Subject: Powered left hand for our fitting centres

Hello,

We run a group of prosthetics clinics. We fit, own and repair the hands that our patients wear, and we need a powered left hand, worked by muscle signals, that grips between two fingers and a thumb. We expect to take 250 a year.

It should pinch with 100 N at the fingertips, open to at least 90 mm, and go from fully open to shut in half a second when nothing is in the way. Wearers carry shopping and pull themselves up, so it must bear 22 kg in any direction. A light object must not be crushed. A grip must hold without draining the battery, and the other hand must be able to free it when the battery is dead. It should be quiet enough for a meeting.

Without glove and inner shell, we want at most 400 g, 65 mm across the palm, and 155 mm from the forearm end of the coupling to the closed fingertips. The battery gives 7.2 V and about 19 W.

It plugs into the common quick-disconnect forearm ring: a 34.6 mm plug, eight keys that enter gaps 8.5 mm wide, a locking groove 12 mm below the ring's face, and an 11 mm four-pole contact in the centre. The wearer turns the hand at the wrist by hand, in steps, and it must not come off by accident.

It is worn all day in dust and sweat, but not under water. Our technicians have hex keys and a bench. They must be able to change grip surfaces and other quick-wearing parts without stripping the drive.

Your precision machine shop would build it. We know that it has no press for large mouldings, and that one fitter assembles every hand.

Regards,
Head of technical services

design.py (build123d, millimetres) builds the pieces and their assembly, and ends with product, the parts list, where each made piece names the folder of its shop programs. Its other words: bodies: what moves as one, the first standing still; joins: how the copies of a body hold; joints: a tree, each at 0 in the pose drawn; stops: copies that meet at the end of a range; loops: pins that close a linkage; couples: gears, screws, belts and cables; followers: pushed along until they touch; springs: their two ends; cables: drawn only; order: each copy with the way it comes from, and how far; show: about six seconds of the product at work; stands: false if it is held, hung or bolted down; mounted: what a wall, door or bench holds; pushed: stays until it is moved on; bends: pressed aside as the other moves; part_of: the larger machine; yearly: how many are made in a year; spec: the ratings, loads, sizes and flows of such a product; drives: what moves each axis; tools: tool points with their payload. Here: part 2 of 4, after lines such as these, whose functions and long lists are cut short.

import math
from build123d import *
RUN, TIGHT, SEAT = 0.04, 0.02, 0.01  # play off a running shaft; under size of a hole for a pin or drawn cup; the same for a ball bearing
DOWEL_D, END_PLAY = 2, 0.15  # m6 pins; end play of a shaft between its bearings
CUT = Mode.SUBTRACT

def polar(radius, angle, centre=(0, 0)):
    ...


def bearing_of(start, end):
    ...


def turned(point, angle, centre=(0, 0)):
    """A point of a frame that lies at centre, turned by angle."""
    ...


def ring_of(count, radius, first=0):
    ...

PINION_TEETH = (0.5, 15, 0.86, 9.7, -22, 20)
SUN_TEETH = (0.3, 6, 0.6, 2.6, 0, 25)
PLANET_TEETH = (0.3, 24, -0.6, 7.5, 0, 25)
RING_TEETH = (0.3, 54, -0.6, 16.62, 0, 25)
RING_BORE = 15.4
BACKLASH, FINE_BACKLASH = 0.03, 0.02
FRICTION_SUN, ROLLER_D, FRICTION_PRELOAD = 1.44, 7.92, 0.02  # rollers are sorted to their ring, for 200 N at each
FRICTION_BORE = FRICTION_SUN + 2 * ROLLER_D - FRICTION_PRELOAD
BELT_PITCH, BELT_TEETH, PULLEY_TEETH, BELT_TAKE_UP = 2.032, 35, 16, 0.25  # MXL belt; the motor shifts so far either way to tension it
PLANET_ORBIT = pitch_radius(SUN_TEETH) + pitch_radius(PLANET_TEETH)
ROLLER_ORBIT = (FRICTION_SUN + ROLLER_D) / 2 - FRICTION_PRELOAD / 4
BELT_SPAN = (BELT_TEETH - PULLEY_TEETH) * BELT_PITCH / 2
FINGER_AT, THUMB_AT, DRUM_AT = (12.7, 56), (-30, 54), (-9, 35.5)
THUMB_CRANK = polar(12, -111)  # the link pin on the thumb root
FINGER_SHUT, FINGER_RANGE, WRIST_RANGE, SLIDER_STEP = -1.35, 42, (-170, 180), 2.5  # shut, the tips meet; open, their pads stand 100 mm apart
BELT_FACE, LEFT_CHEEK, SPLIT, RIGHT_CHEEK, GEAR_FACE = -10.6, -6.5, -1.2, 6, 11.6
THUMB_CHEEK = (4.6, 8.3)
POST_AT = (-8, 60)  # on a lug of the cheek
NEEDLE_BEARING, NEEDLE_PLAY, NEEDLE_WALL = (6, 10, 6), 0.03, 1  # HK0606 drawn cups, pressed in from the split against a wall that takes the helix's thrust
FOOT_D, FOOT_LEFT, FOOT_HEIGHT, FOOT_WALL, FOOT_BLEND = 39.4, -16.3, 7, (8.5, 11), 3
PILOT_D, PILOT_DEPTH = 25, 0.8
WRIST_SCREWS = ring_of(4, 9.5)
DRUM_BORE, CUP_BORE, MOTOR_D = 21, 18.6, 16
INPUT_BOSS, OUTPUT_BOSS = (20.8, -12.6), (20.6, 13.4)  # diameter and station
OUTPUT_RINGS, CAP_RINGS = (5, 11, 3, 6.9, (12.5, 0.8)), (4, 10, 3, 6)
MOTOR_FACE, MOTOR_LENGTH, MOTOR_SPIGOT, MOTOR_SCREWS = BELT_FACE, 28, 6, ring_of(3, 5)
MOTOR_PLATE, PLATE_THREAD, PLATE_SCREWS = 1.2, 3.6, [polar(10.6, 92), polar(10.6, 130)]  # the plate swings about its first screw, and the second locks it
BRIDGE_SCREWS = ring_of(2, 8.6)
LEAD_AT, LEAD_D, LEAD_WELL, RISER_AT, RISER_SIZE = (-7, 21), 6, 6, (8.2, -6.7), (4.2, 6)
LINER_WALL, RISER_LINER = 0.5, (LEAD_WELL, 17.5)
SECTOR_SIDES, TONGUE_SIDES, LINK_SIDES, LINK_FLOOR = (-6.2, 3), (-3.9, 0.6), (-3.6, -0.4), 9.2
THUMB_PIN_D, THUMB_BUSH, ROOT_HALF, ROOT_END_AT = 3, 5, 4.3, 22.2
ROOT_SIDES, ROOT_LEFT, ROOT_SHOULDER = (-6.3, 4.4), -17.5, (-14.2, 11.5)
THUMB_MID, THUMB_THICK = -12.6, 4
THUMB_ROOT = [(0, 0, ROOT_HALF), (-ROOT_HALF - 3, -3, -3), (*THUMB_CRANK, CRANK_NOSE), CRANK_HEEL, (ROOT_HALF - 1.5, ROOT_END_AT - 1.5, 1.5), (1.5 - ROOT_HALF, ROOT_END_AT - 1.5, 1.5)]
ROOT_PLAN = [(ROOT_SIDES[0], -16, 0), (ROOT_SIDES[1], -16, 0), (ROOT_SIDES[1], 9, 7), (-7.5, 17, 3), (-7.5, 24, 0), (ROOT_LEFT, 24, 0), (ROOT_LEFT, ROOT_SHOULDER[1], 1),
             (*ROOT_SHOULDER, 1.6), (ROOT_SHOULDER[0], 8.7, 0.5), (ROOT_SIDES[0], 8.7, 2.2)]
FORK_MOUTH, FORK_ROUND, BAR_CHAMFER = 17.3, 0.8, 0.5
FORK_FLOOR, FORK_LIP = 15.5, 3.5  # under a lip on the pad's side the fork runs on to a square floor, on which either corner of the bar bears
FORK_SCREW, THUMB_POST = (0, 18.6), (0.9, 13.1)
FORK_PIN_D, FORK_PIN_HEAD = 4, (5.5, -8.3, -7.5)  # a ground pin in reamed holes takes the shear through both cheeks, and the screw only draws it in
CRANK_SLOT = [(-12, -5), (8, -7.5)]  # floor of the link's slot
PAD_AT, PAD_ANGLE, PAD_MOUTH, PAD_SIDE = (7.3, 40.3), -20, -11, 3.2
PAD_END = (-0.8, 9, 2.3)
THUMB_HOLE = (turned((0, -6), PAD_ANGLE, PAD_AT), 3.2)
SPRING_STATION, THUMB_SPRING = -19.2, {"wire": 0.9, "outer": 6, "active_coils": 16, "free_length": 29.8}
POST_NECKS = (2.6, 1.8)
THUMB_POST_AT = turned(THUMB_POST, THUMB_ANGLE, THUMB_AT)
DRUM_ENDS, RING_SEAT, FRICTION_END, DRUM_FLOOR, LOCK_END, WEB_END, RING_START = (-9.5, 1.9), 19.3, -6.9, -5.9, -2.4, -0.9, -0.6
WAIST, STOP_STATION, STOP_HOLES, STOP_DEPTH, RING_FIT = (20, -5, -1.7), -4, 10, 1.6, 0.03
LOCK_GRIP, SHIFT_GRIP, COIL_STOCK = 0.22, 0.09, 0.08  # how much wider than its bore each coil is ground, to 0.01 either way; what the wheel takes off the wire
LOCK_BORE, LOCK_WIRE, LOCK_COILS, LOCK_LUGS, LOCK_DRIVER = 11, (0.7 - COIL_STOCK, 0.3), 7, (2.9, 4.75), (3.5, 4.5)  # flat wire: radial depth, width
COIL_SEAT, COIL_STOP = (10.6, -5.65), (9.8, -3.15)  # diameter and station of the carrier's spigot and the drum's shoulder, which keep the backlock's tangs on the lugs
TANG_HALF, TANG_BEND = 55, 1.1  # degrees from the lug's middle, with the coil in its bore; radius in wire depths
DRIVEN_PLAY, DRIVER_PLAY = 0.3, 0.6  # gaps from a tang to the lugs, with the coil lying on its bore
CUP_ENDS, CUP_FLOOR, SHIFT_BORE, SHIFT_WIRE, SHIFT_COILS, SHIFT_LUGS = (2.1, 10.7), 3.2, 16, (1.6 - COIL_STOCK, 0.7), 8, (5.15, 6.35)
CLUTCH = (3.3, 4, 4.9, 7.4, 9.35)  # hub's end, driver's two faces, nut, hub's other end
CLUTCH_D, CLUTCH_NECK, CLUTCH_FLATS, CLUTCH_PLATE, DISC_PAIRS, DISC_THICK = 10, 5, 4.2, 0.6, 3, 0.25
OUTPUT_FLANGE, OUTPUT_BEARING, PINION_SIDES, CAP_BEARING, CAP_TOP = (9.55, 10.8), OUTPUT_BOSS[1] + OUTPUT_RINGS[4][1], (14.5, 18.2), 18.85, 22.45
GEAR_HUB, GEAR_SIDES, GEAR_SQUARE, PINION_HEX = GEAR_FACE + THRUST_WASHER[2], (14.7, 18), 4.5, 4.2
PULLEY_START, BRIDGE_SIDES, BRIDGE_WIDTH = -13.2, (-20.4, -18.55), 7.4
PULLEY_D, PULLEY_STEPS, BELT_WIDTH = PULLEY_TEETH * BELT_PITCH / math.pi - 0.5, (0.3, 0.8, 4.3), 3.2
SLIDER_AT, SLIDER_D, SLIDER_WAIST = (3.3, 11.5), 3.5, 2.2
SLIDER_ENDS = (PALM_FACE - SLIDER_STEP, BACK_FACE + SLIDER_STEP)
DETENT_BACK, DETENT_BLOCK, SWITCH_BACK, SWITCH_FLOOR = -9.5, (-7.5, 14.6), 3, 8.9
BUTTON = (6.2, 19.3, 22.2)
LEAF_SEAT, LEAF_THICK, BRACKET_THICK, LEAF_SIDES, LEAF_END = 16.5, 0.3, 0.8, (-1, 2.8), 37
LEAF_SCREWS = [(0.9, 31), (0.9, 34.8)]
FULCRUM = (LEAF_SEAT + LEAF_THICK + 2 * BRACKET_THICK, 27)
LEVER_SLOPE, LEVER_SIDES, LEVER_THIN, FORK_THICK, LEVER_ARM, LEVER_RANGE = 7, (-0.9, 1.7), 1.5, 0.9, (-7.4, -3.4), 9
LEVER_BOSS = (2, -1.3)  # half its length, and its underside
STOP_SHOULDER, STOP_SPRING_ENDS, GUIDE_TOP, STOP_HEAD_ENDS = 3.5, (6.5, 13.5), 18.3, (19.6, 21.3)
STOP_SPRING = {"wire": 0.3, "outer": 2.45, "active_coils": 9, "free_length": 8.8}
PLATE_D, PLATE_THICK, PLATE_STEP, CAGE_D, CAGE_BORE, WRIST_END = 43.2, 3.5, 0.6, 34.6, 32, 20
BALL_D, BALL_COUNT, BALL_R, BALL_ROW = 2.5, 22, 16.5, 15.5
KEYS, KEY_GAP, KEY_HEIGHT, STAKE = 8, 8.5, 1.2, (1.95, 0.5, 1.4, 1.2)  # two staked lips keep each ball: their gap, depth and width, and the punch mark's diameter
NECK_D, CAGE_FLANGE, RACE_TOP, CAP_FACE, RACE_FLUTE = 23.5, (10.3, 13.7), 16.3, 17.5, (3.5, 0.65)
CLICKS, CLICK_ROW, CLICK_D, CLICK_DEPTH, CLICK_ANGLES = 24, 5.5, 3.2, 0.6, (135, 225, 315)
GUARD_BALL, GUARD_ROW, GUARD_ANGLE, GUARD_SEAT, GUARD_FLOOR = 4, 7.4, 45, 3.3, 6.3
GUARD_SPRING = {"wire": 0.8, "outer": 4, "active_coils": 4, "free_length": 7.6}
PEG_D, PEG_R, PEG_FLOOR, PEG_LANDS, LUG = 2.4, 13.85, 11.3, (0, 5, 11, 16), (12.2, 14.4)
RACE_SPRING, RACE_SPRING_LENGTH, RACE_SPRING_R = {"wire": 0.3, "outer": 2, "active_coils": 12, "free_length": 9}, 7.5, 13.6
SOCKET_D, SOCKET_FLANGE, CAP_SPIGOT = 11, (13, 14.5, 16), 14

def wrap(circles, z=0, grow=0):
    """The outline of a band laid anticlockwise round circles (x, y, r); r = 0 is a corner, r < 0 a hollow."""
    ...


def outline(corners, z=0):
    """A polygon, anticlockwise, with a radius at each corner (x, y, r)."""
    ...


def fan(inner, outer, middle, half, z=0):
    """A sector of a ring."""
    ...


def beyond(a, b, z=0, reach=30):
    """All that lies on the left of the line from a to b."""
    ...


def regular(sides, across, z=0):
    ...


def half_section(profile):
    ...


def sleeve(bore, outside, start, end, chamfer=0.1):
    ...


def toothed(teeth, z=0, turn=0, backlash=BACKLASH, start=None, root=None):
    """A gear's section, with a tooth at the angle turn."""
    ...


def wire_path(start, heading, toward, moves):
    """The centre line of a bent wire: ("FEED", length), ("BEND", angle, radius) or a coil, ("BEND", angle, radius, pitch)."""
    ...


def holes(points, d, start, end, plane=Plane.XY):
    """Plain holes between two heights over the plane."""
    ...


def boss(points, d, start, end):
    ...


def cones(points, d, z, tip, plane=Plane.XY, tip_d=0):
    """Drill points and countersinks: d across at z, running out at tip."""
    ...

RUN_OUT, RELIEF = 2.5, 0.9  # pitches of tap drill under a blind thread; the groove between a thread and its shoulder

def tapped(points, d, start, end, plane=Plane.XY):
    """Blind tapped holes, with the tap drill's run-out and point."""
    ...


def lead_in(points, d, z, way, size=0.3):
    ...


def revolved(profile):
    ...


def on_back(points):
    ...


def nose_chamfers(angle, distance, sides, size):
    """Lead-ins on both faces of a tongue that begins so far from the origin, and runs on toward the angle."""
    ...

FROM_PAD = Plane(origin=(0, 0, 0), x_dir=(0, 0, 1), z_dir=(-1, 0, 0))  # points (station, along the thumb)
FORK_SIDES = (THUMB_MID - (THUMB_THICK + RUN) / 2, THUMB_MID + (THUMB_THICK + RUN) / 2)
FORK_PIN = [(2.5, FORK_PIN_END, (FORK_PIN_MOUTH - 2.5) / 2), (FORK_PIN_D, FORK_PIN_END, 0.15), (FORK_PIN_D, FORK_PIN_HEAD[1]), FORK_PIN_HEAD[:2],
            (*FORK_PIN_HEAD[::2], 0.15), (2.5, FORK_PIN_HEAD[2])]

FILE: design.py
def make_thumb_root():
    with BuildPart() as root:
        extrude(wrap(THUMB_ROOT), 20, both=True)
        extrude(FROM_PAD * outline(ROOT_PLAN), 12, both=True, mode=Mode.INTERSECT)
        for floor, roof in ((FORK_MOUTH, ROOT_HALF + 1), (FORK_FLOOR, FORK_LIP)):
            extrude(FROM_PAD * outline([*[(side, floor, FORK_ROUND) for side in FORK_SIDES], *[(side, 30, 0) for side in FORK_SIDES[::-1]]], -roof), 12, mode=CUT)
        extrude(beyond(*CRANK_SLOT[::-1], LINK_SIDES[0]), LINK_SIDES[1] - LINK_SIDES[0], mode=CUT)
        holes([(0, 0)], THUMB_BUSH, *ROOT_SIDES)
        holes([THUMB_CRANK], THUMB_PIN_D - TIGHT, *ROOT_SIDES)
        holes([FORK_SCREW], FORK_PIN_D - TIGHT, ROOT_LEFT, 0)
        holes([FORK_SCREW], FORK_PIN_HEAD[0] + 0.5, FORK_PIN_HEAD[1], 0)
        cones([FORK_SCREW], 5.6, ROOT_LEFT, ROOT_LEFT + 2.8)
        holes([THUMB_POST], 2, ROOT_LEFT, ROOT_LEFT + 4.5)
        lead_in([(0, 0)], THUMB_BUSH, ROOT_SIDES[0], 1)
    return root.part


def make_thumb_bar():
    on_tang = lambda *point: turned(point, PAD_ANGLE, PAD_AT)
    with BuildPart() as bar:
        extrude(wrap([(-ROOT_HALF, FORK_FLOOR, 0), (FORK_LIP - TIGHT, FORK_FLOOR, 0), (FORK_LIP + 4, FORK_MOUTH, -4 - TIGHT), (4, 20, 0), (*on_tang(PAD_SIDE, PAD_MOUTH), 0),
                      (*on_tang(*PAD_END[:2]), PAD_END[2]), (*on_tang(-PAD_SIDE, PAD_MOUTH), 0), (6 - ROOT_HALF, 19, 6)]), THUMB_THICK / 2, both=True)
        nose_chamfers(90, FORK_FLOOR, (-THUMB_THICK / 2, THUMB_THICK / 2), BAR_CHAMFER)
        for centre, d in [THUMB_HOLE, (FORK_SCREW, FORK_PIN_D), (PAD_AT, 2.5)]:
            holes([centre], d, -THUMB_THICK, THUMB_THICK)
    return bar.part


def make_fork_pin():
    return revolved(FORK_PIN)


THUMB_CLIPS = (BELT_FACE - 0.65, THUMB_CHEEK[1])
THUMB_PIN = [(0, BELT_FACE - 1.3), (THUMB_PIN_D - RUN, BELT_FACE - 1.3, 0.2),
             *[p for z in THUMB_CLIPS for p in ((THUMB_PIN_D - RUN, z), (2.3, z), (2.3, z + 0.65), (THUMB_PIN_D - RUN, z + 0.65))],
             (THUMB_PIN_D - RUN, THUMB_CHEEK[1] + 1.3, 0.2), (0, THUMB_CHEEK[1] + 1.3)]
ROOT_BUSH = sleeve(THUMB_PIN_D, THUMB_BUSH + 0.03, LEFT_CHEEK + 0.05, THUMB_CHEEK[0] - 0.05, 0.2)
POST_END = SPRING_STATION - 3.2
FRAME_POST = [(0, POST_END), (3.6, POST_END, 0.25), (3.6, SPRING_STATION - 0.7), (POST_NECKS[0], SPRING_STATION - 0.7), (POST_NECKS[0], SPRING_STATION + 0.7), (3.2, SPRING_STATION + 0.7),
              (3.2, BELT_FACE), (1.9, BELT_FACE), (1.9, BELT_FACE + RELIEF), (2.5, BELT_FACE + RELIEF), (2.5, LEFT_CHEEK - 0.1, 0.3), (0, LEFT_CHEEK - 0.1)]
BALL_END, BALL_ROUND = (2.8, SPRING_STATION - 1.5), 1.3
BALL_POST = [(0, BALL_END[1] - BALL_END[0] / 2), (BALL_END[0], BALL_END[1] - BALL_END[0] / 2), (BALL_END[0], SPRING_STATION - 0.6, 0.4),
             (POST_NECKS[1], SPRING_STATION - 0.6), (POST_NECKS[1], SPRING_STATION + 0.7),
             (BALL_END[0], SPRING_STATION + 0.7), (BALL_END[0], ROOT_LEFT), (2.02, ROOT_LEFT), (2.02, ROOT_LEFT + 3.4, 0.2), (0, ROOT_LEFT + 3.4)]


def make_thumb_pin():
    return revolved(THUMB_PIN)


def make_thumb_bush():
    return revolved(ROOT_BUSH)


def make_frame_post():
    with BuildPart() as post:
        revolve(half_section(FRAME_POST), Axis.Z)
        extrude(regular(6, 2, POST_END), KEY_DEPTH, mode=CUT)
    return post.part


def make_thumb_post():
    with BuildPart() as post:
        revolve(half_section(BALL_POST), Axis.Z)
        fillet(post.edges().filter_by(GeomType.CIRCLE).sort_by(Axis.Z)[0], BALL_ROUND)
    return post.part


# Each hook bears on the far side of its post's neck.
HOOK_REACH = [(neck + THUMB_SPRING["wire"]) / 2 for neck in POST_NECKS]
SPRING_LENGTH, SPRING_ANGLE = round(math.dist(POST_AT, THUMB_POST_AT) + sum(HOOK_REACH), 1), bearing_of(POST_AT, THUMB_POST_AT)
HOOKS = [polar(along - HOOK_REACH[0], SPRING_ANGLE, POST_AT) for along in (0, SPRING_LENGTH)]


def make_coil(spring, length):
    return make_washer(spring["outer"] - 2 * spring["wire"], spring["outer"], length)


def make_thumb_spring():
    return make_coil(THUMB_SPRING, SPRING_LENGTH)


# ---- Wrist. The forearm's ring holds the cage by its outside and its keys, and the balls latch in that ring's groove. They stand on the lands of the race,
# which two springs hold against its pegs. The hand turns in the cage on the body's and the cap's rims, which are greased and take the tilting moment. In the
# last degrees before the click at 180 the cap's tooth carries the race on by half a pitch: the balls sink into its flutes, and the hand pulls off or pushes on.
# One click back, the springs turn the race home and its lands lift the balls. The balls are drawn latched, and count with the cage
# A guard ball on a strong spring rides in a row of its own and finds its only seat at 165, the last click before the release: to turn on from there takes
# 2 N m, where the other clicks take 1.3. A taper sleeve presses it and the click balls in while the cage goes on
COUPLING_RIM, RACE_D, RACE_BORE, RACE_TURN = CAGE_BORE - 0.06, 2 * BALL_R - BALL_D - RUN, NECK_D + 0.2, 180 / BALL_COUNT
WRIST_PLATE = [(14, -PILOT_DEPTH + 0.1, 0.3), (PILOT_D - RUN, -PILOT_DEPTH + 0.1, 0.2), (PILOT_D - RUN, 0), (FOOT_D, 0), (FOOT_D, PLATE_STEP), (PLATE_D, PLATE_STEP, 0.3),
               (PLATE_D, PLATE_THICK, 0.5), (COUPLING_RIM + RUN, PLATE_THICK), (COUPLING_RIM + RUN, PLATE_THICK - PILOT_DEPTH), (14, PLATE_THICK - PILOT_DEPTH)]
COUPLING_BODY = [(SOCKET_D, PLATE_THICK - PILOT_DEPTH), (COUPLING_RIM, PLATE_THICK - PILOT_DEPTH, 0.2),
                 (COUPLING_RIM, CAGE_FLANGE[0] - 0.1, 0.3), (NECK_D, CAGE_FLANGE[0] - 0.1), (NECK_D, CAP_FACE, 0.3), (CAP_SPIGOT, CAP_FACE, 0.2),
                 (CAP_SPIGOT, SOCKET_FLANGE[1]), (SOCKET_D, SOCKET_FLANGE[1])]
BALL_CAGE = [(CAGE_BORE, PLATE_THICK + 0.1, 0.15), (CAGE_D, PLATE_THICK + 0.1, 0.15), (CAGE_D, WRIST_END, 0.5), (CAGE_BORE, WRIST_END, 0.2), (CAGE_BORE, CAP_FACE - 0.1),
             (RACE_D + 0.1, CAP_FACE - 0.1), (RACE_D + 0.1, CAGE_FLANGE[1]), (RACE_BORE, CAGE_FLANGE[1]), (RACE_BORE, CAGE_FLANGE[0]), (CAGE_BORE, CAGE_FLANGE[0])]
RACE_ENDS, TOOTH_END = (PEG_FLOOR + 0.15, CAGE_FLANGE[1] + 0.05, CAP_FACE - 0.1), RACE_TOP + 0.1  # pegs' ends, underside and lug's top
COUPLING_CAP = [(SOCKET_D, SOCKET_FLANGE[2] + 0.05), (CAP_SPIGOT - RUN, SOCKET_FLANGE[2] + 0.05, 0.3), (CAP_SPIGOT - RUN, CAP_FACE), (COUPLING_RIM, CAP_FACE, 0.2),
                (COUPLING_RIM, WRIST_END, 0.3), (SOCKET_D, WRIST_END, 0.3)]
LUG_HALF = (360 - (WRIST_RANGE[1] - WRIST_RANGE[0]) + RACE_TURN) / 4  # the cap's tooth and the race's lug are alike, and end the turn both ways
LUG_ANGLE = -WRIST_RANGE[0] + 2 * LUG_HALF
PEGS = [land * 360 / BALL_COUNT for land in PEG_LANDS]
FLUTE_R, CLICK_R = (2 * BALL_R - BALL_D + RACE_FLUTE[0]) / 2 - RACE_FLUTE[1], (CAGE_BORE - CLICK_D) / 2 + CLICK_DEPTH
BALL_HOLE, CLICK_END = BALL_D + 0.05, CLICK_ROW + 1.4
CLICK_PLUNGER, CLICK_BALL, CLICK_VENT = (4, 9), 3, 2  # a smooth ball plunger, pressed in from outside onto the drill's cone
CLICK_FLOOR = CAGE_BORE / 2 - 0.2 - CLICK_PLUNGER[1]
GUARD_HOLE, GUARD_CENTRE, GUARD_SEAT_ANGLE = GUARD_BALL + 0.1, (CAGE_BORE - GUARD_BALL) / 2, GUARD_ANGLE - WRIST_RANGE[1] + 360 / CLICKS
GUARD_LENGTH = round(GUARD_CENTRE - math.sqrt((GUARD_BALL / 2) ** 2 - (GUARD_SPRING["outer"] / 2 - GUARD_SPRING["wire"]) ** 2) - GUARD_FLOOR, 2)
PEG_LEAD = 18  # degrees from the middle of a spring's chord to its peg
SPRING_ROW, SPRING_START = (PEG_FLOOR + CAGE_FLANGE[1]) / 2, polar(PEG_R, PEG_LEAD)[1] - PEG_D / 2
SPRING_CHORDS = [peg - PEG_LEAD for peg in PEGS[1::2]]
SPRING_ENDS = [[turned((RACE_SPRING_R, SPRING_START - along), chord) for along in (0, RACE_SPRING_LENGTH)] for chord in SPRING_CHORDS]


def radial(angle, z):
    return Plane(origin=(0, 0, z), x_dir=(0, 0, 1), z_dir=(*polar(1, angle), 0))


BALL_WAYS, CLICK_WAYS = [radial(k * 360 / BALL_COUNT, BALL_ROW) for k in range(BALL_COUNT)], [radial(angle, CLICK_ROW) for angle in CLICK_ANGLES]
GUARD_WAY = radial(GUARD_ANGLE, GUARD_ROW)


def make_wrist_plate():
    with BuildPart() as plate:
        revolve(half_section(WRIST_PLATE), Axis.Z)
        holes(WRIST_SCREWS, 3.2, -1, PLATE_THICK)
    return plate.part


def make_coupling_body():
    with BuildPart() as body:
        revolve(half_section(COUPLING_BODY), Axis.Z)
        holes(WRIST_SCREWS, 3.2, 0, WRIST_END)
        for across, d, floor in [*[(across, CLICK_PLUNGER[0] - TIGHT, CLICK_FLOOR) for across in CLICK_WAYS], (GUARD_WAY, GUARD_HOLE, GUARD_FLOOR)]:
            holes([(0, 0)], d, floor, CAGE_BORE, across)
            cones([(0, 0)], d, floor, floor - 0.3 * d, across)
            holes([(0, 0)], CLICK_VENT, 0, floor, across)
    return body.part


def make_ball_race(stock=0):
    pegs, underside, lug = RACE_ENDS
    with BuildPart() as race:
        boss([(0, 0)], RACE_D + 2 * stock, underside, RACE_TOP)
        holes([(0, 0)], RACE_BORE, 0, WRIST_END)
        holes(ring_of(BALL_COUNT, FLUTE_R, RACE_TURN), RACE_FLUTE[0], 0, WRIST_END)
        boss([polar(PEG_R, peg) for peg in PEGS], PEG_D, pegs, underside)
        extrude(fan(*LUG, LUG_ANGLE, LUG_HALF, RACE_TOP), lug - RACE_TOP)
    return race.part


def make_race_spring():
    return make_coil(RACE_SPRING, RACE_SPRING_LENGTH)


def make_guard_spring():
    return make_coil(GUARD_SPRING, GUARD_LENGTH)


def make_cage_blank():
    """The cage before its balls go in."""
    channel = RACE_SPRING["outer"] / 2 + 0.05
    seat = SPRING_START - RACE_SPRING_LENGTH + math.sqrt(channel**2 - (RACE_SPRING["outer"] / 2) ** 2)
    with BuildPart() as cage:
        revolve(half_section(BALL_CAGE), Axis.Z)
        holes(ring_of(CLICKS, CLICK_R, CLICK_ANGLES[0]), CLICK_D, 0, CLICK_END)
        holes([(0, 0)], GUARD_SEAT, 0, CAGE_D, radial(GUARD_SEAT_ANGLE, GUARD_ROW))
        for peg in PEGS:
            extrude(wrap([(*polar(PEG_R, peg - turn), PEG_D / 2 + 0.03) for turn in (0, RACE_TURN)], PEG_FLOOR), CAGE_FLANGE[1] - PEG_FLOOR, mode=CUT)
        for chord in SPRING_CHORDS:
            extrude(wrap([(*turned((RACE_SPRING_R, along), chord), channel) for along in (SPRING_START, seat)], PEG_FLOOR), CAGE_FLANGE[1] - PEG_FLOOR, mode=CUT)
        with Locations((0, 0, WRIST_END)), PolarLocations(CAGE_BORE / 2, KEYS, 180 / KEYS):
            Box(5, KEY_GAP, 2 * KEY_HEIGHT, mode=CUT)
        for across in BALL_WAYS:
            holes([(0, 0)], BALL_HOLE, RACE_D / 2 - 0.5, CAGE_D, across)
    return cage.part


def make_ball_cage():
    gap, depth, width, mark = STAKE
    face = CAGE_D / 2 - 0.02
    with BuildPart(mode=Mode.PRIVATE) as lips:
        revolve(half_section([(BALL_HOLE + 0.1, face - depth - 0.08), (BALL_HOLE + 0.1, face), (gap, face)]), Axis.Z)
        Box(2 * BALL_HOLE, width, 2 * CAGE_D, mode=Mode.INTERSECT)
    with BuildPart() as cage:
        add(make_cage_blank())
        with Locations(*BALL_WAYS):
            add(lips.part)
            with Locations(*[(side * (BALL_HOLE + mark + 0.1) / 2, 0, (CAGE_D - mark) / 2) for side in (-1, 1)]):
                Cone(0, mark, mark, align=(Align.CENTER, Align.CENTER, Align.MIN), mode=CUT)
    return cage.part


def make_coupling_cap():
    with BuildPart() as cap:
        revolve(half_section(COUPLING_CAP), Axis.Z)
        extrude(fan(*LUG, 0, LUG_HALF, TOOTH_END), CAP_FACE - TOOTH_END)
        holes(WRIST_SCREWS, 3.2, 0, WRIST_END)
        cones(WRIST_SCREWS, 6.7, WRIST_END, WRIST_END - 3.35)
    return cap.part


# ---- Slider and release: Z toward the back of the hand
GROOVE_HALF, CAM_LAND, CAM_RAMP, STUD, STUD_HOLE, KEY_DEPTH = 1.1, 0.6, 1.1, 3.6, 4.2, 1.6
GROOVE_FLOOR = SLIDER_WAIST + (SLIDER_D - SLIDER_WAIST) * 0.25 / GROOVE_HALF
CAM = [(SLIDER_D, -SLIDER_STEP - 0.8 - CAM_RAMP), (SLIDER_WAIST, -SLIDER_STEP - 0.8), (SLIDER_WAIST, -CAM_LAND - CAM_RAMP), (SLIDER_D, -CAM_LAND)]
SLIDER = [(0, SLIDER_ENDS[0]), (SLIDER_D - RUN, SLIDER_ENDS[0], 0.15),
          *[(d - RUN, DETENT_BACK + k * SLIDER_STEP + z) for k in (-1, 0, 1) for d, z in ((SLIDER_D, -GROOVE_HALF), (GROOVE_FLOOR, -0.25), (GROOVE_FLOOR, 0.25), (SLIDER_D, GROOVE_HALF))],
          *[(d - RUN, SWITCH_BACK + z) for d, z in CAM], *[(d - RUN, SWITCH_BACK - z) for d, z in CAM[::-1]], (SLIDER_D - RUN, SLIDER_ENDS[1], 0.15), (0, SLIDER_ENDS[1])]


def stud(shoulder):
    """A button's M2 stud, below its shoulder."""
    return [(0, shoulder - STUD), (2, shoulder - STUD, 0.25), (2, shoulder - RELIEF), (1.5, shoulder - RELIEF), (1.5, shoulder)]


BACK_BUTTON = [*stud(SLIDER_ENDS[1]), (4.2, SLIDER_ENDS[1]), (4.2, BUTTON[1]), (BUTTON[0], BUTTON[1], 0.2), (BUTTON[0], BUTTON[2], 0.45), (0, BUTTON[2])]
PALM_BUTTON = [*stud(0), (6, 0, 0.2), (6, 2.3), (9.5, 2.3, 0.3), (9.5, 4.8, 0.8), (0, 4.8)]
STOP_TIP, STOP_TAPER = DRUM_AT[0] + WAIST[0] / 2 - 0.9, (1.3, 1.15)  # the tip's taper of 5 degrees eases it out under load, and is too flat to creep out
STOP_PIN = [(0, STOP_TIP), (STOP_TAPER[0], STOP_TIP, 0.1), (1.5, STOP_TIP + STOP_TAPER[1]), (1.5, STOP_SHOULDER), (2.55, STOP_SHOULDER), (2.55, STOP_SPRING_ENDS[0]),
            (1.6, STOP_SPRING_ENDS[0]), (1.6, STOP_HEAD_ENDS[1], 0.2), (0, STOP_HEAD_ENDS[1])]
STOP_GUIDE = sleeve(1.75, 3.53, STOP_SPRING_ENDS[1], GUIDE_TOP, 0.15)
STOP_HEAD = sleeve(1.6, 3.1, *STOP_HEAD_ENDS)
EYE, FORK = (SLIDER_AT[0], FULCRUM[1] - SLIDER_AT[1]), (STOP_STATION, FULCRUM[1] - DRUM_AT[1])

LEVER = [(LEVER_ARM[0], FORK[1] + 4.5, 1), (FORK[0] - 1.9, FORK[1] + 0.5, 1), (FORK[0] - 1.9, FORK[1] - 1.2, 0.4), (FORK[0] + 1.9, FORK[1] - 1.2, 0.4),
         (FORK[0] + 1.9, FORK[1] + 1.8, 0.5), (LEVER_ARM[1], FORK[1] + 4.5, 1.6),
         (LEVER_ARM[1], EYE[1] - 3.3, 2.1), (EYE[0] + 3.3, EYE[1] - 3.3, 3.2), (EYE[0] + 3.3, EYE[1] + 3.7, 3.2), (LEVER_ARM[0], EYE[1] + 3.7, 3.5)]
FORK_RAMP, LEVER_STEP = FORK[1] + 2.2, 7
LEAF = [(LEAF_SIDES[0], -LEAF_END, 0.8), (LEAF_SIDES[1], -LEAF_END, 0.8), (LEAF_SIDES[1], -25, 3), (0.2, -17, 3),
        (0.2, -10.2, 0.8), (-2.6, -10.2, 0.8), (-2.6, -19, 3), (LEAF_SIDES[0], -26, 3)]
KNUCKLE_CURL = 260


def make_slider():
    with BuildPart() as slider:
        revolve(half_section(SLIDER), Axis.Z)
        tapped([(0, 0)], 2, SLIDER_ENDS[0], SLIDER_ENDS[0] + STUD_HOLE)
        tapped([(0, 0)], 2, SLIDER_ENDS[1], SLIDER_ENDS[1] - STUD_HOLE)
    return slider.part


def make_button(profile):
    with BuildPart() as button:
        revolve(half_section(profile), Axis.Z)
        extrude(regular(6, 2.5, profile[-1][1]), -KEY_DEPTH, mode=CUT)
    return button.part


def make_back_button():
    return make_button(BACK_BUTTON)


def make_palm_button():
    return make_button(PALM_BUTTON)


def make_stop_pin():
    return revolved(STOP_PIN)


def make_stop_guide():
    return revolved(STOP_GUIDE)


def make_stop_head():
    return revolved(STOP_HEAD)


def make_stop_spring():
    return make_coil(STOP_SPRING, STOP_SPRING_ENDS[1] - STOP_SPRING_ENDS[0])


def make_release_lever():
    (under, top), (half, belly) = LEVER_SIDES, LEVER_BOSS
    fork, eye = under + FORK_THICK, top - LEVER_THIN
    with BuildPart() as lever:
        extrude(outline(LEVER), 2, both=True)
        extrude(Plane.YZ * outline([(y, z, 0) for y, z in ((-20, under), (-half, under), (-half, belly), (half, belly), (half, under), (LEVER_STEP, under), (LEVER_STEP, eye), (20, eye),
                                                           (20, top), (FORK_RAMP + top - fork, top), (FORK_RAMP, fork), (-20, fork))]), 10, both=True, mode=Mode.INTERSECT)
        extrude(wrap([(FORK[0], FORK[1] + 0.3, 0.9), (FORK[0], FORK[1] - 3, 0.9)]), 2, both=True, mode=CUT)
        extrude(wrap([(EYE[0], EYE[1] + 0.5, 2.3), (EYE[0], EYE[1] - 0.1, 2.3)]), 2, both=True, mode=CUT)
        holes([(0, 0)], 1.55, -10, 0, Plane.YZ)
    return lever.part


def make_leaf_spring():
    with BuildPart() as leaf:
        extrude(outline(LEAF), LEAF_THICK)
        holes(on_back(LEAF_SCREWS), 1.8, 0, LEAF_THICK)
    return leaf.part


def make_lever_bracket():
    t, knuckle = BRACKET_THICK, (-FULCRUM[1], 2 * BRACKET_THICK)
    with BuildPart() as bracket:
        extrude(outline([(LEAF_SIDES[0], -LEAF_END, 0.8), (LEAF_SIDES[1], -LEAF_END, 0.8), (LEAF_SIDES[1], knuckle[0], 0), (LEAF_SIDES[0], knuckle[0], 0)]), t)
        extrude(Plane.YZ.offset(LEAF_SIDES[0]) * Pos(*knuckle) * fan(t, 2 * t, KNUCKLE_CURL / 2 - 90, KNUCKLE_CURL / 2), LEAF_SIDES[1] - LEAF_SIDES[0])
        holes(on_back(LEAF_SCREWS), 1.8, 0, t)
    return bracket.part


# ---- Standard parts
def make_screw(d, length, head, height, socket, edge):
    """A socket cap screw: socket is the key's size, edge the radius of the head's rim."""
    with BuildPart() as screw:
        revolve(half_section([(0, -length), (d, -length, 0.12 * d), (d, 0), (head, 0), (head, height), (0, height)]), Axis.Z)
        fillet(screw.edges().filter_by(GeomType.CIRCLE).sort_by(Axis.Z)[-1], edge)
        extrude(regular(6, socket, height), -0.55 * height, mode=CUT)
    return screw.part


def make_pan_screw(d, length, head, height):
    with BuildPart() as screw:
        revolve(half_section([(0, -length), (d, -length, 0.12 * d), (d, 0), (head, 0), (head, height), (0, height)]), Axis.Z)
        fillet(screw.edges().filter_by(GeomType.CIRCLE).sort_by(Axis.Z)[-1], height / 2)
        with Locations(Pos(0, 0, height), Pos(0, 0, height) * Rot(0, 0, 90)):
            Box(d, d / 5, height, mode=CUT)
    return screw.part


def make_cap_screw(d, length):
    return make_screw(d, length, *{2: (3.8, 2, 1.5), 2.5: (4.5, 2.5, 2)}[d], d / 10)


def make_button_screw(d, length, head, height, socket):
    with BuildPart() as screw:
        with BuildSketch(Plane.XZ):
            with BuildLine():
                Polyline((0.6 * socket, height), (0, height), (0, -length), (0.38 * d, -length), (d / 2, 0.12 * d - length), (d / 2, 0), (head / 2, 0), (head / 2, 0.2 * height))
                RadiusArc((head / 2, 0.2 * height), (0.6 * socket, height), -0.6 * head)
            make_face()
        revolve(axis=Axis.Z)
        extrude(regular(6, socket, height), -0.6 * height, mode=CUT)
    return screw.part


def make_countersunk_screw(d, length, head, socket):
    with BuildPart() as screw:
        revolve(half_section([(0, -length), (d, -length, 0.1 * d), (d, (d - head) / 2), (head, 0), (0, 0)]), Axis.Z)
        extrude(regular(6, socket), -0.35 * d, mode=CUT)
    return screw.part


def make_clip(groove, outside, thick):
    with BuildPart() as clip:
        revolve(half_section([(groove, 0), (outside, 0), (outside, thick), (groove, thick)]), Axis.Z)
        extrude(outline([(0, -0.42 * groove, 0), (outside, -0.55 * groove, 0), (outside, 0.55 * groove, 0), (0, 0.42 * groove, 0)]), thick, mode=CUT)
    return clip.part


def make_disc_spring(bore, outside, thick, height):
    """A disc spring, pressed to this height."""
    return revolved([(outside, 0), (outside, thick), (bore, height), (bore, height - thick)])


def make_nut(d, across, height):
    with BuildPart() as nut:
        extrude(regular(6, across), height)
        holes([(0, 0)], d, 0, height)
    return nut.part


def make_dowel(d, length):
    return revolved(sleeve(0, d, 0, length, d / 10))


def make_round_liner(start, end):
    return revolved(sleeve(LEAD_D - 2 * LINER_WALL, LEAD_D + RUN, start, end))


def make_liner(circles, start, end):
    """A tube that takes the shape of its hole."""
    with BuildPart() as liner:
        extrude(wrap(circles, start, RUN / 2), end - start)
        extrude(wrap(circles, start, -LINER_WALL), end - start, mode=CUT)
    return liner.part


def make_ball(d=BALL_D):
    with BuildPart() as ball:
        Sphere(d / 2)
    return ball.part


def make_needle_bearing():
    bore, outside, width = NEEDLE_BEARING
    return revolved([(bore + NEEDLE_PLAY, 0, 0.3), (outside, 0, 0.4), (outside, width, 0.4), (bore + NEEDLE_PLAY, width, 0.3)])


def make_bearing(bore, outside, width, ring, flange=None):
    """The inner and the outer ring of a miniature ball bearing; a flange lies at z = 0."""
    rim = [(flange[0], 0), flange, (outside, flange[1])] if flange else [(outside, 0, 0.1)]
    shield = outside - 0.7
    return revolved(sleeve(bore, ring, 0, width, 0.05)), revolved([(ring + 0.04, 0.15), (shield, 0.15), (shield, 0), *rim, (outside, width, 0.1),
                                                                   (shield, width), (shield, width - 0.15), (ring + 0.04, width - 0.15)])


PLUNGER_THREAD, PLUNGER_LENGTH = 7.5, 8.8


def make_plunger():
    with BuildPart() as plunger:
        revolve(half_section([(0, 0), (4, 0, 0.3), (4, PLUNGER_THREAD), (3.2, PLUNGER_THREAD), (3.2, PLUNGER_LENGTH), (BALL_D + 0.04, PLUNGER_LENGTH), (BALL_D + 0.04, 5.8), (0, 5.8)]),
                Axis.Z)
        Box(5, 0.6, 1.8, mode=CUT)
    return plunger.part


def make_click_plunger():
    d, length = CLICK_PLUNGER
    return revolved([(0, 0), (d, 0, 0.3), (d, length), (CLICK_BALL + RUN, length), (CLICK_BALL + RUN, length - 4), (0, length - 4)])


def make_switch():
    with BuildPart() as switch:
        Box(7.4, 3.1, 4.4, align=(Align.CENTER, Align.CENTER, Align.MAX))
        fillet(switch.edges().filter_by(Axis.Z), 0.8)
        boss([(-2.5, 0), (2.5, 0)], 0.8, -5.4, -4.4)
        holes([(0, 0)], 1.24, -2, 0)
    return switch.part


def make_switch_button():
    with BuildPart() as button:
        boss([(0, 0)], 1.2, -1.6, SLIDER_AT[1] - (SLIDER_D - RUN) / 2 - SWITCH_FLOOR)
        fillet(button.edges().sort_by(Axis.Z)[-1], 0.55)
    return button.part


SOCKET_BACK = 9.5


def make_wrist_socket():
    with BuildPart() as socket:
        revolve(half_section([(0, SOCKET_BACK), (SOCKET_D + 0.04, SOCKET_BACK, 0.3), (SOCKET_D + 0.04, SOCKET_FLANGE[1]),
                              SOCKET_FLANGE[:2], SOCKET_FLANGE[::2], (SOCKET_D - RUN, SOCKET_FLANGE[2]),
                              (SOCKET_D - RUN, WRIST_END), *[(8.5 - 2 * k, WRIST_END - 2.2 * (k + step)) for k in range(4) for step in (0, 1)], (0, WRIST_END - 8.8)]), Axis.Z)
        boss(ring_of(4, 1.6, 45), 0.9, SOCKET_BACK - 1.5, SOCKET_BACK)
    return socket.part


def make_gauge():
    with BuildPart() as gauge:
        Box(0.4, 4, 5, align=(Align.MAX, Align.CENTER, Align.CENTER))
    return gauge.part


MAGNET = (7, 4, 23)


def make_motor():
    with BuildPart() as motor:
        revolve(half_section([(2.04, -1), (MOTOR_SPIGOT - RUN, -1, 0.1), (MOTOR_SPIGOT - RUN, 0), (MOTOR_D, 0, 0.3), (MOTOR_D, MOTOR_LENGTH, 0.5), (2.04, MOTOR_LENGTH),
                              (2.04, MAGNET[2] + 0.05), (MAGNET[0] + 0.6, MAGNET[2] + 0.05), (MAGNET[0] + 0.6, MAGNET[1] - 0.05), (2.04, MAGNET[1] - 0.05)]), Axis.Z)
        holes(MOTOR_SCREWS, 1.6, 0, 2.5)
    return motor.part


def make_motor_shaft():
    with BuildPart() as rotor:
        revolve(half_section(sleeve(0, 2, MOTOR_PULLEY - PULLEY_STEPS[2] - MOTOR_FACE, MOTOR_LENGTH - 1)), Axis.Z)
        boss([(0, 0)], *MAGNET)
        with Locations((MOTOR_FLAT, 0, MOTOR_PULLEY - MOTOR_FACE)):
            Box(1, 3, 10, align=(Align.MIN, Align.CENTER, Align.MAX), mode=CUT)
    return rotor.part


def make_belt():
    pulleys = [(0, 0, PULLEY_D / 2), (BELT_SPAN, 0, PULLEY_D / 2)]
    with BuildPart() as belt:
        extrude(wrap(pulleys, grow=0.6), BELT_WIDTH / 2, both=True)
        extrude(wrap(pulleys), BELT_WIDTH / 2, both=True, mode=CUT)
        with Locations(*[(BELT_SPAN / 2 + k * BELT_PITCH, side * PULLEY_D / 2) for k in range(-3, 4) for side in (-1, 1)]):
            Box(0.9, 0.9, BELT_WIDTH)
    return belt.part


# ---- Belt stage. The motor pulley's flange lies inside and the input pulley's outside: with the bridge off, the input shaft and the belt pull out.
INPUT_COLLAR = (2.9, PULLEY_START - 0.3, PULLEY_START)
INPUT_PULLEY, MOTOR_PULLEY = INPUT_COLLAR[1] - PULLEY_STEPS[2], INPUT_COLLAR[1] + PULLEY_STEPS[1]  # stations of their bosses
MOTOR_FLAT = 0.75
PULLEY = [(2, 0), (2.9, 0), (2.9, PULLEY_STEPS[0]), (11.6, PULLEY_STEPS[0]), (11.6, PULLEY_STEPS[1]), (PULLEY_D, PULLEY_STEPS[1]), (PULLEY_D, PULLEY_STEPS[2]), (2, PULLEY_STEPS[2])]
INPUT_SHAFT = [(0, BRIDGE_SIDES[0] + 0.3), (2, BRIDGE_SIDES[0] + 0.3, 0.15), (2, INPUT_PULLEY + 0.3), (2 + SEAT, INPUT_PULLEY + 0.3), (2 + SEAT, INPUT_COLLAR[1]),
               INPUT_COLLAR[:2], INPUT_COLLAR[::2], (2, PULLEY_START), (2, DRUM_ENDS[0] - 0.7),
               (FRICTION_SUN, DRUM_ENDS[0] - 0.4), (FRICTION_SUN, FRICTION_END - 0.05, 0.15), (0, FRICTION_END - 0.05)]
PLATE_HOLES, MOTOR_SCREW_HEAD = (2.1, 2.6), 3
BRIDGE = [(5 - SEAT, BRIDGE_SIDES[0]), (22.4, BRIDGE_SIDES[0], 2), (22.4, INPUT_BOSS[1] + 0.8), (INPUT_BOSS[0] + 0.1, INPUT_BOSS[1] + 0.8),
          (INPUT_BOSS[0] + 0.1, INPUT_BOSS[1]), (12.4, INPUT_BOSS[1]),
          (12.4, BRIDGE_SIDES[1]), (5 - SEAT, BRIDGE_SIDES[1], 0.15)]
BRIDGE_SEAT = -17.8


def make_pulley(bore):
    with BuildPart() as pulley:
        revolve(half_section([(0, 0), *PULLEY[1:-1], (0, PULLEY_STEPS[2])]), Axis.Z)
        with BuildSketch(Plane.XY.offset(PULLEY_STEPS[1])):
            with PolarLocations(PULLEY_D / 2 + 0.4, PULLEY_TEETH):
                SlotOverall(2.1, 1.14)
        extrude(amount=5, mode=CUT)
        extrude(bore, 5, mode=CUT)
    return pulley.part


def flatted_bore():
    with BuildSketch() as bore:
        Circle(1 + TIGHT)
        split(bisect_by=Plane.YZ.offset(MOTOR_FLAT + TIGHT), keep=Keep.BOTTOM)
    return bore.face()


def make_motor_pulley():
    return make_pulley(flatted_bore())


def make_input_pulley():
    return make_pulley(Face(Wire.make_circle(PULLEY[0][0] / 2)))


def make_input_shaft():
    return revolved(INPUT_SHAFT)


def make_motor_plate():
    with BuildPart() as plate:
        extrude(wrap([(0, 0, 7.3), *[(*p, 2.4) for p in PLATE_SCREWS]]), -MOTOR_PLATE)
        for centre, d in [((0, 0), MOTOR_SPIGOT), *zip(PLATE_SCREWS, PLATE_HOLES), *[(p, 1.8) for p in MOTOR_SCREWS]]:
            holes([centre], d, -MOTOR_PLATE, 0)
        cones(MOTOR_SCREWS, MOTOR_SCREW_HEAD, -MOTOR_PLATE, MOTOR_SCREW_HEAD / 2 - MOTOR_PLATE)
    return plate.part


def make_bridge():
    with BuildPart() as bridge:
        revolve(half_section(BRIDGE), Axis.Z)
        Box(30, BRIDGE_WIDTH, 50, mode=Mode.INTERSECT)
        holes(BRIDGE_SCREWS, 2.2, BRIDGE_SIDES[0], 0)
        holes(BRIDGE_SCREWS, 4, BRIDGE_SIDES[0], BRIDGE_SEAT)
    return bridge.part


# ---- Drum: friction stage, backlock and toothed stage
DRUM = [(RING_SEAT, DRUM_ENDS[0], 0.15), (DRUM_BORE - 0.06, DRUM_ENDS[0], 0.2), (DRUM_BORE - 0.06, WAIST[1]), WAIST[:2],
        (WAIST[0], WAIST[2]), (DRUM_BORE - 0.06, WAIST[2]), (DRUM_BORE - 0.06, DRUM_ENDS[1], 0.2),
        (RING_SEAT, DRUM_ENDS[1], 0.15), (RING_SEAT, WEB_END), (8 - SEAT, WEB_END), (8 - SEAT, LOCK_END), (COIL_STOP[0], LOCK_END), COIL_STOP,
        (LOCK_BORE, COIL_STOP[1]), (LOCK_BORE, DRUM_FLOOR, 0.2), (RING_SEAT, DRUM_FLOOR)]
FRICTION_RING = sleeve(FRICTION_BORE, RING_SEAT + RING_FIT, DRUM_ENDS[0], FRICTION_END, 0.15)
ROLLER = sleeve(3, ROLLER_D, DRUM_ENDS[0] + 0.15, FRICTION_END - 0.05, 0.15)
SPACER_WASHER, OUTPUT_WASHER = (13.6, RING_SEAT - 0.2, DRUM_FLOOR - FRICTION_END), (6.5, RING_SEAT - 0.2, RING_START - WEB_END)
LOCK_LUG_END, LOCK_BEARING = LOCK_END - 0.6, LOCK_END - 0.5
CARRIER_PLATE, ROLLER_PINS = (13.2, FRICTION_END + 0.05, DRUM_FLOOR - 0.05), ring_of(3, ROLLER_ORBIT, 60)
SPLINE_PILOT, SPLINE_MOUTH = 1.6, 2.9
BACKLOCK = [(SPLINE_PILOT, DRUM_FLOOR + 0.05), (2 * LOCK_LUGS[1], DRUM_FLOOR + 0.05), (2 * LOCK_LUGS[1], LOCK_LUG_END),
            (2 * LOCK_LUGS[0], LOCK_LUG_END), (2 * LOCK_LUGS[0], LOCK_BEARING), (5, LOCK_BEARING),
            (5, WEB_END, 0.15), (SPLINE_PILOT, WEB_END)]
SUN_ENDS = (DRUM_FLOOR + 0.5, CLUTCH[4] - 0.1)
SUN = sleeve(0, SUN_TEETH[3], *SUN_ENDS, 0.5)
PLANET = [(3.5, RING_START + 0.1), (PLANET_TEETH[3], RING_START + 0.1, 0.25), (PLANET_TEETH[3], DRUM_ENDS[1]), (3.5, DRUM_ENDS[1])]
PLANET_BUSH = sleeve(2, 3.52, RING_START + 0.05, CUP_ENDS[0] - 0.05)
RING_GEAR = [*sleeve(RING_BORE, RING_SEAT + RING_FIT, RING_START, DRUM_ENDS[1])[:3], (RING_BORE, DRUM_ENDS[1], 0.3)]


def make_wire(wire, start, heading, toward, moves):
    path = wire_path(start, heading, toward, moves)
    with BuildPart() as spring:
        sweep(Face.make_rect(*wire, Plane(origin=start, x_dir=toward, z_dir=heading)), path=path, binormal=path.moved(Pos(0, 0, 1)))
    return spring.part


def wrap_spring(outside, wire, coils, tang, z, stock=0):
    """A no-back spring, at the free size that it is ground to, with two inward tangs: the driving lug winds it free, the driven lug unwinds and jams it."""
    radius, neck = (outside - wire[0] + stock) / 2, TANG_BEND * wire[0] + stock / 2
    start = (*turned((radius - neck - tang, -neck), TANG_HALF), z + wire[1] / 2)
    moves = [("FEED", tang), ("BEND", 90, neck), ("BEND", 360 * coils - 2 * TANG_HALF, radius, wire[1] + 0.01), ("BEND", 90, neck), ("FEED", tang)]
    return (round(wire[0] + stock, 2), wire[1]), start, (*polar(1, TANG_HALF), 0), (*polar(1, TANG_HALF + 90), 0), moves


# Each is tried in its bore. The backlock drags with 5 N mm and the shift spring with 30 to 40; at a friction of 0.08 they hold 140 and 1400 N mm, against 72 and 830 at stall.
# A coil gains turn as it is wound down into its bore, so it is coiled short by as much.
# The tangs are drawn where they sit in the bore and, though the wheel doesn't reach them, as deep as the ground coil
LOCK_SPRING = (LOCK_BORE + LOCK_GRIP, LOCK_WIRE, LOCK_COILS, 0.8, COIL_SEAT[1] + 0.05)
SHIFT_SPRING = (SHIFT_BORE + SHIFT_GRIP, SHIFT_WIRE, SHIFT_COILS, 0.5, CLUTCH[0])


def tang_side(wire, side):
    """How far a tang's face lies off its ray: side is 1 toward the driven lug, -1 toward the driver."""
    return (TANG_BEND + side / 2) * wire[0]


def between_tangs(offset, z):
    """The wedge whose two sides run along the tangs, so far off their rays."""
    apex = (offset / math.sin(math.radians(TANG_HALF)), 0)
    return outline([(*apex, 0), *[(*polar(12, turn, apex), 0) for turn in (-TANG_HALF, 0, TANG_HALF)]], z)


def sun_spline(z=0):
    """The broached hole that the sun's teeth fit."""
    return toothed((*SUN_TEETH[:3], SUN_TEETH[3] + 0.04, *SUN_TEETH[4:]), z, backlash=-FINE_BACKLASH, start=0.85, root=0.82)


def make_drum():
    with BuildPart() as drum:
        revolve(half_section(DRUM), Axis.Z)
        for way in ring_of(STOP_HOLES, 1):
            across = Plane(origin=(0, 0, STOP_STATION), z_dir=(*way, 0))
            holes([(0, 0)], 1.6, WAIST[0] / 2 - STOP_DEPTH, DRUM_BORE, across)
            cones([(0, 0)], 1.6, WAIST[0] / 2 - STOP_DEPTH, WAIST[0] / 2 - STOP_DEPTH - 0.48, across)
    return drum.part


def make_friction_ring():
    return revolved(FRICTION_RING)


def make_roller():
    return revolved(ROLLER)


def make_washer(bore, outside, thick):
    with BuildPart() as washer:
        boss([(0, 0)], outside, 0, thick)
        holes([(0, 0)], bore, 0, thick)
    return washer.part


def make_spacer_washer():
    return make_washer(*SPACER_WASHER)


def make_output_washer():
    return make_washer(*OUTPUT_WASHER)


def make_roller_carrier():
    notch = between_tangs(tang_side(LOCK_WIRE, -1) - DRIVER_PLAY, 0)
    with BuildPart() as carrier:
        boss([(0, 0)], *CARRIER_PLATE)
        boss(ROLLER_PINS, 3 - RUN, DRUM_ENDS[0], CARRIER_PLATE[1])  # their ends stop the carrier's float on the frame
        boss([(0, 0)], COIL_SEAT[0], CARRIER_PLATE[2], COIL_SEAT[1])
        with BuildSketch(Plane.XY.offset(COIL_SEAT[1])):  # the driving lug
            Circle(LOCK_DRIVER[1])
            add(notch, mode=CUT)
        extrude(amount=LOCK_LUG_END - COIL_SEAT[1])
        with BuildSketch(Plane.XY.offset(CARRIER_PLATE[2])) as recess:  # the driven lug reaches into it, past the first tang
            Circle(COIL_STOP[0] / 2)
            add(notch, mode=Mode.INTERSECT)
            fillet(recess.vertices().filter_by(lambda corner: abs(corner.Y) > 1), 0.8)
            Circle(LOCK_DRIVER[0])
        extrude(amount=LOCK_LUG_END - CARRIER_PLATE[2], mode=CUT)
    return carrier.part


def make_backlock_spring():
    return make_wire(*wrap_spring(*LOCK_SPRING))


def make_backlock_output():
    face, root = tang_side(LOCK_WIRE, 1) + DRIVEN_PLAY, 0.8  # the lug's sides lie along the spring's tangs
    on_ray = lambda radius, offset, side: polar(radius, side * (TANG_HALF - math.degrees(math.asin(offset / radius))))
    hollows = [(*on_ray(LOCK_LUGS[0] + root + 0.01, face - root, side), -root) for side in (-1, 1)]
    corners = [(*on_ray(LOCK_LUGS[1], face, side), 0) for side in (-1, 1)]
    with BuildPart() as output:
        extrude(wrap([(0, 0, LOCK_LUGS[0]), hollows[0], corners[0], (0, 0, LOCK_LUGS[1]), corners[1], hollows[1]], BACKLOCK[0][1]), LOCK_LUG_END - BACKLOCK[0][1])
        revolve(half_section([(0, LOCK_LUG_END), *BACKLOCK[3:-1], (0, WEB_END)]), Axis.Z)
        extrude(sun_spline(DRUM_FLOOR), 6, mode=CUT)
        cones([(0, 0)], SPLINE_MOUTH, WEB_END, WEB_END - SPLINE_MOUTH / 2)
    return output.part


def over_tips(blank, teeth):
    """A gear's blank, with its chamfers run out past the teeth's tips."""
    return [(d + 0.2, z, *(c + 0.1 for c in chamfer)) if d == teeth[3] else (d, z, *chamfer) for d, z, *chamfer in blank]


def make_sun_gear():
    with BuildPart() as sun:
        extrude(toothed(SUN_TEETH, SUN_ENDS[0] - 1, backlash=FINE_BACKLASH), SUN_ENDS[1] - SUN_ENDS[0] + 2)
        revolve(half_section(over_tips(SUN, SUN_TEETH)), Axis.Z, mode=Mode.INTERSECT)
    return sun.part


def make_planet():
    with BuildPart() as planet:
        extrude(toothed(PLANET_TEETH, RING_START, 180 / PLANET_TEETH[1], FINE_BACKLASH), CUP_ENDS[0] - RING_START)
        revolve(half_section(over_tips(PLANET, PLANET_TEETH)), Axis.Z, mode=Mode.INTERSECT)
    return planet.part


def make_planet_bush():
    return revolved(PLANET_BUSH)


def ring_gaps(z=0):
    return toothed(RING_TEETH, z, 180 / RING_TEETH[1], -FINE_BACKLASH, RING_BORE / 2)


def make_ring_gear():
    with BuildPart() as ring:
        revolve(half_section([(0, RING_START), *RING_GEAR[1:3], (0, DRUM_ENDS[1])]), Axis.Z)
        extrude(ring_gaps(RING_START), 5, mode=CUT)
        lead_in([(0, 0)], RING_BORE - 0.2, DRUM_ENDS[1], -1, RING_GEAR[3][2] + 0.1)
    return ring.part


# ---- Two-speed unit. Running free, the sun turns the shift driver through the spring-loaded clutch, and the driver
# winds the shift spring free of the cup: 1 to 1. Against a grip the clutch slips, the output's lug jams the spring
# in the cup, and the planets drive: 10 to 1. The clutch runs wet, in the traction grease of the whole drum, between the hub's flange and a plate that the hub's flats hold.
# Greased and run in, its nut is set for a slip torque of 72 N mm, a grip of 5 N. At that grease's friction of 0.09 the three nested pairs of disc springs then
# press with 103 N, and lose a twentieth of that to 0.05 of wear.
CUP = [(3, CUP_ENDS[0]), (CUP_BORE - 0.6, CUP_ENDS[0]), (CUP_BORE - 0.6, CUP_ENDS[1], 0.2), (SHIFT_BORE, CUP_ENDS[1], 0.25), (SHIFT_BORE, CUP_FLOOR), (3, CUP_FLOOR)]
PLANET_PINS, PLANET_PIN = ring_of(3, PLANET_ORBIT), (PLANET_BUSH[0][0] - RUN, RING_START + 0.15)  # diameter and end
CLUTCH_HUB = [(SPLINE_PILOT, CLUTCH[0]), (CLUTCH_D, CLUTCH[0]), (CLUTCH_D, CLUTCH[1]), (CLUTCH_NECK, CLUTCH[1]), (CLUTCH_NECK, CLUTCH[4], 0.3), (SPLINE_PILOT, CLUTCH[4])]
FLATS_START, CLUTCH_THREAD, CLUTCH_NUT = CLUTCH[2] - 0.3, CLUTCH[2] + CLUTCH_PLATE + 0.1, (7, 1.8)
PAIR_HEIGHT = (CLUTCH[3] - CLUTCH[2] - CLUTCH_PLATE) / DISC_PAIRS
SOCKET_ROOM = (11.1, CLUTCH[3] - 0.2)  # diameter and floor: a 7 mm socket, 10.9 across, reaches the nut
SHIFT_DRIVER = [(CLUTCH_NECK + 0.03, CLUTCH[1]), (2 * SHIFT_LUGS[0], CLUTCH[1]), (2 * SHIFT_LUGS[0], CLUTCH[0]), (2 * SHIFT_LUGS[1], CLUTCH[0]),
                (2 * SHIFT_LUGS[1], OUTPUT_FLANGE[0] - 0.1), (SOCKET_ROOM[0], OUTPUT_FLANGE[0] - 0.1), SOCKET_ROOM, (2 * SHIFT_LUGS[0], SOCKET_ROOM[1]),
                (2 * SHIFT_LUGS[0], CLUTCH[2]), (CLUTCH_NECK + 0.03, CLUTCH[2])]
OUTPUT_SHOULDER, HEX_END, OUTPUT_END = (6.2, OUTPUT_BEARING - OUTPUT_RINGS[2]), PINION_SIDES[1] - 0.05, CAP_BEARING + CAP_RINGS[2]
LUG_BACK, LUG_ROOT = SHIFT_BORE / 2 - SHIFT_WIRE[0] - 0.05, 1.5  # radii of the output's lug: under load its back leans on the inside of the coil, and its root is rounded
OUTPUT_SHAFT = [(0, CLUTCH[0]), (2 * LUG_BACK, CLUTCH[0]), (2 * LUG_BACK, OUTPUT_FLANGE[0]), (SHIFT_BORE - 0.06, OUTPUT_FLANGE[0]),
                (SHIFT_BORE - 0.06, OUTPUT_FLANGE[1], 0.15), (OUTPUT_SHOULDER[0], OUTPUT_FLANGE[1]),
                OUTPUT_SHOULDER, (OUTPUT_RINGS[0], OUTPUT_SHOULDER[1]), (OUTPUT_RINGS[0], HEX_END, 0.35),
                (CAP_RINGS[0], HEX_END), (CAP_RINGS[0], OUTPUT_END, 0.2), (0, OUTPUT_END)]


def make_planet_cup():
    with BuildPart() as cup:
        revolve(half_section(CUP), Axis.Z)
        boss(PLANET_PINS, PLANET_PIN[0], PLANET_PIN[1], CUP_ENDS[0])
    return cup.part


def make_clutch_hub():
    with BuildPart() as hub:
        revolve(half_section(CLUTCH_HUB), Axis.Z)
        with Locations(*[(side * (CLUTCH_FLATS / 2 + 1), 0, FLATS_START) for side in (-1, 1)]):
            Box(2, CLUTCH_NECK, 5, align=(Align.CENTER, Align.CENTER, Align.MIN), mode=CUT)
        extrude(sun_spline(CLUTCH[0]), 6, mode=CUT)
        cones([(0, 0)], SPLINE_MOUTH, CLUTCH[0], CLUTCH[0] + SPLINE_MOUTH / 2)
    return hub.part


def make_clutch_plate():
    with BuildSketch() as hole:
        Circle(CLUTCH_NECK / 2 + 0.1)
        Rectangle(CLUTCH_FLATS + 0.15, CLUTCH_D, mode=Mode.INTERSECT)
    with BuildPart() as plate:
        boss([(0, 0)], CLUTCH_D, 0, CLUTCH_PLATE)
        extrude(hole.sketch, CLUTCH_PLATE, mode=CUT)
    return plate.part


def make_shift_driver():
    nose, root, foot = tang_side(SHIFT_WIRE, -1), 0.8, 5  # the notch's sides lie along the spring's tangs, and its noses fit their bends
    face = nose - DRIVER_PLAY
    sides = [[(*turned((foot, -side * (face + root)), side * TANG_HALF), root), (*turned((SHIFT_LUGS[1] - nose, side * DRIVER_PLAY), side * TANG_HALF), -nose),
              (*polar(9, side * 88), 0)] for side in (-1, 1)]
    with BuildPart() as driver:
        revolve(half_section(SHIFT_DRIVER), Axis.Z)
        extrude(wrap([*sides[0], (16, 0, 0), *sides[1][::-1], (0, 0, root - math.hypot(foot, face + root))]), 10, mode=CUT)
    return driver.part


def make_shift_spring():
    return make_wire(*wrap_spring(*SHIFT_SPRING))


def make_output_shaft():
    with BuildPart() as shaft:
        revolve(half_section([(0, OUTPUT_FLANGE[0]), *OUTPUT_SHAFT[3:]]), Axis.Z)
        with BuildSketch(Plane.XY.offset(CLUTCH[0])):
            add(fan(SHIFT_LUGS[0], LUG_BACK, 0, TANG_HALF))
            add(between_tangs(tang_side(SHIFT_WIRE, 1) + DRIVEN_PLAY, 0), mode=Mode.INTERSECT)
        extrude(amount=OUTPUT_FLANGE[0] - CLUTCH[0])
        fillet(shaft.edges().filter_by(GeomType.CIRCLE).filter_by(lambda edge: abs(edge.radius - SHIFT_LUGS[0]) < 0.01).sort_by(Axis.Z)[-1], LUG_ROOT)
        with BuildSketch(Plane.XY.offset(OUTPUT_BEARING)):
            Circle(4)
            add(regular(6, PINION_HEX - RUN), mode=CUT)
        extrude(amount=PINION_SIDES[1] - OUTPUT_BEARING, mode=CUT)
    return shaft.part


# ---- Output gears. The helical pair and its open bearings run in the drum's traction grease, so that no MoS2 reaches the clutch or the wrap springs.
# Only the last mesh, walled off in the fingers' slot, takes grease with MoS2. Its flanks are lapped in together, and bear 2370 MPa at mid-height in a full pinch,
# which is rare, and 1500 in a grip of 40 N.
PINION_HUB, PINION_MOUTH, GEAR_MOUTH = 6.4, 5, 4.8  # the gear's mouth is narrow, so that the shaft's shoulder bears on flat face
PINION = [(PINION_HEX - 0.1, OUTPUT_BEARING), (PINION_HUB, OUTPUT_BEARING), (PINION_HUB, PINION_SIDES[0]), (PINION_TEETH[3], PINION_SIDES[0]), (PINION_TEETH[3], PINION_SIDES[1]),
          (PINION_HEX - 0.1, PINION_SIDES[1])]
PINION_SPACER = sleeve(CAP_RINGS[0] + 0.1, 5.8, PINION_SIDES[1], CAP_BEARING - END_PLAY, 0.05)
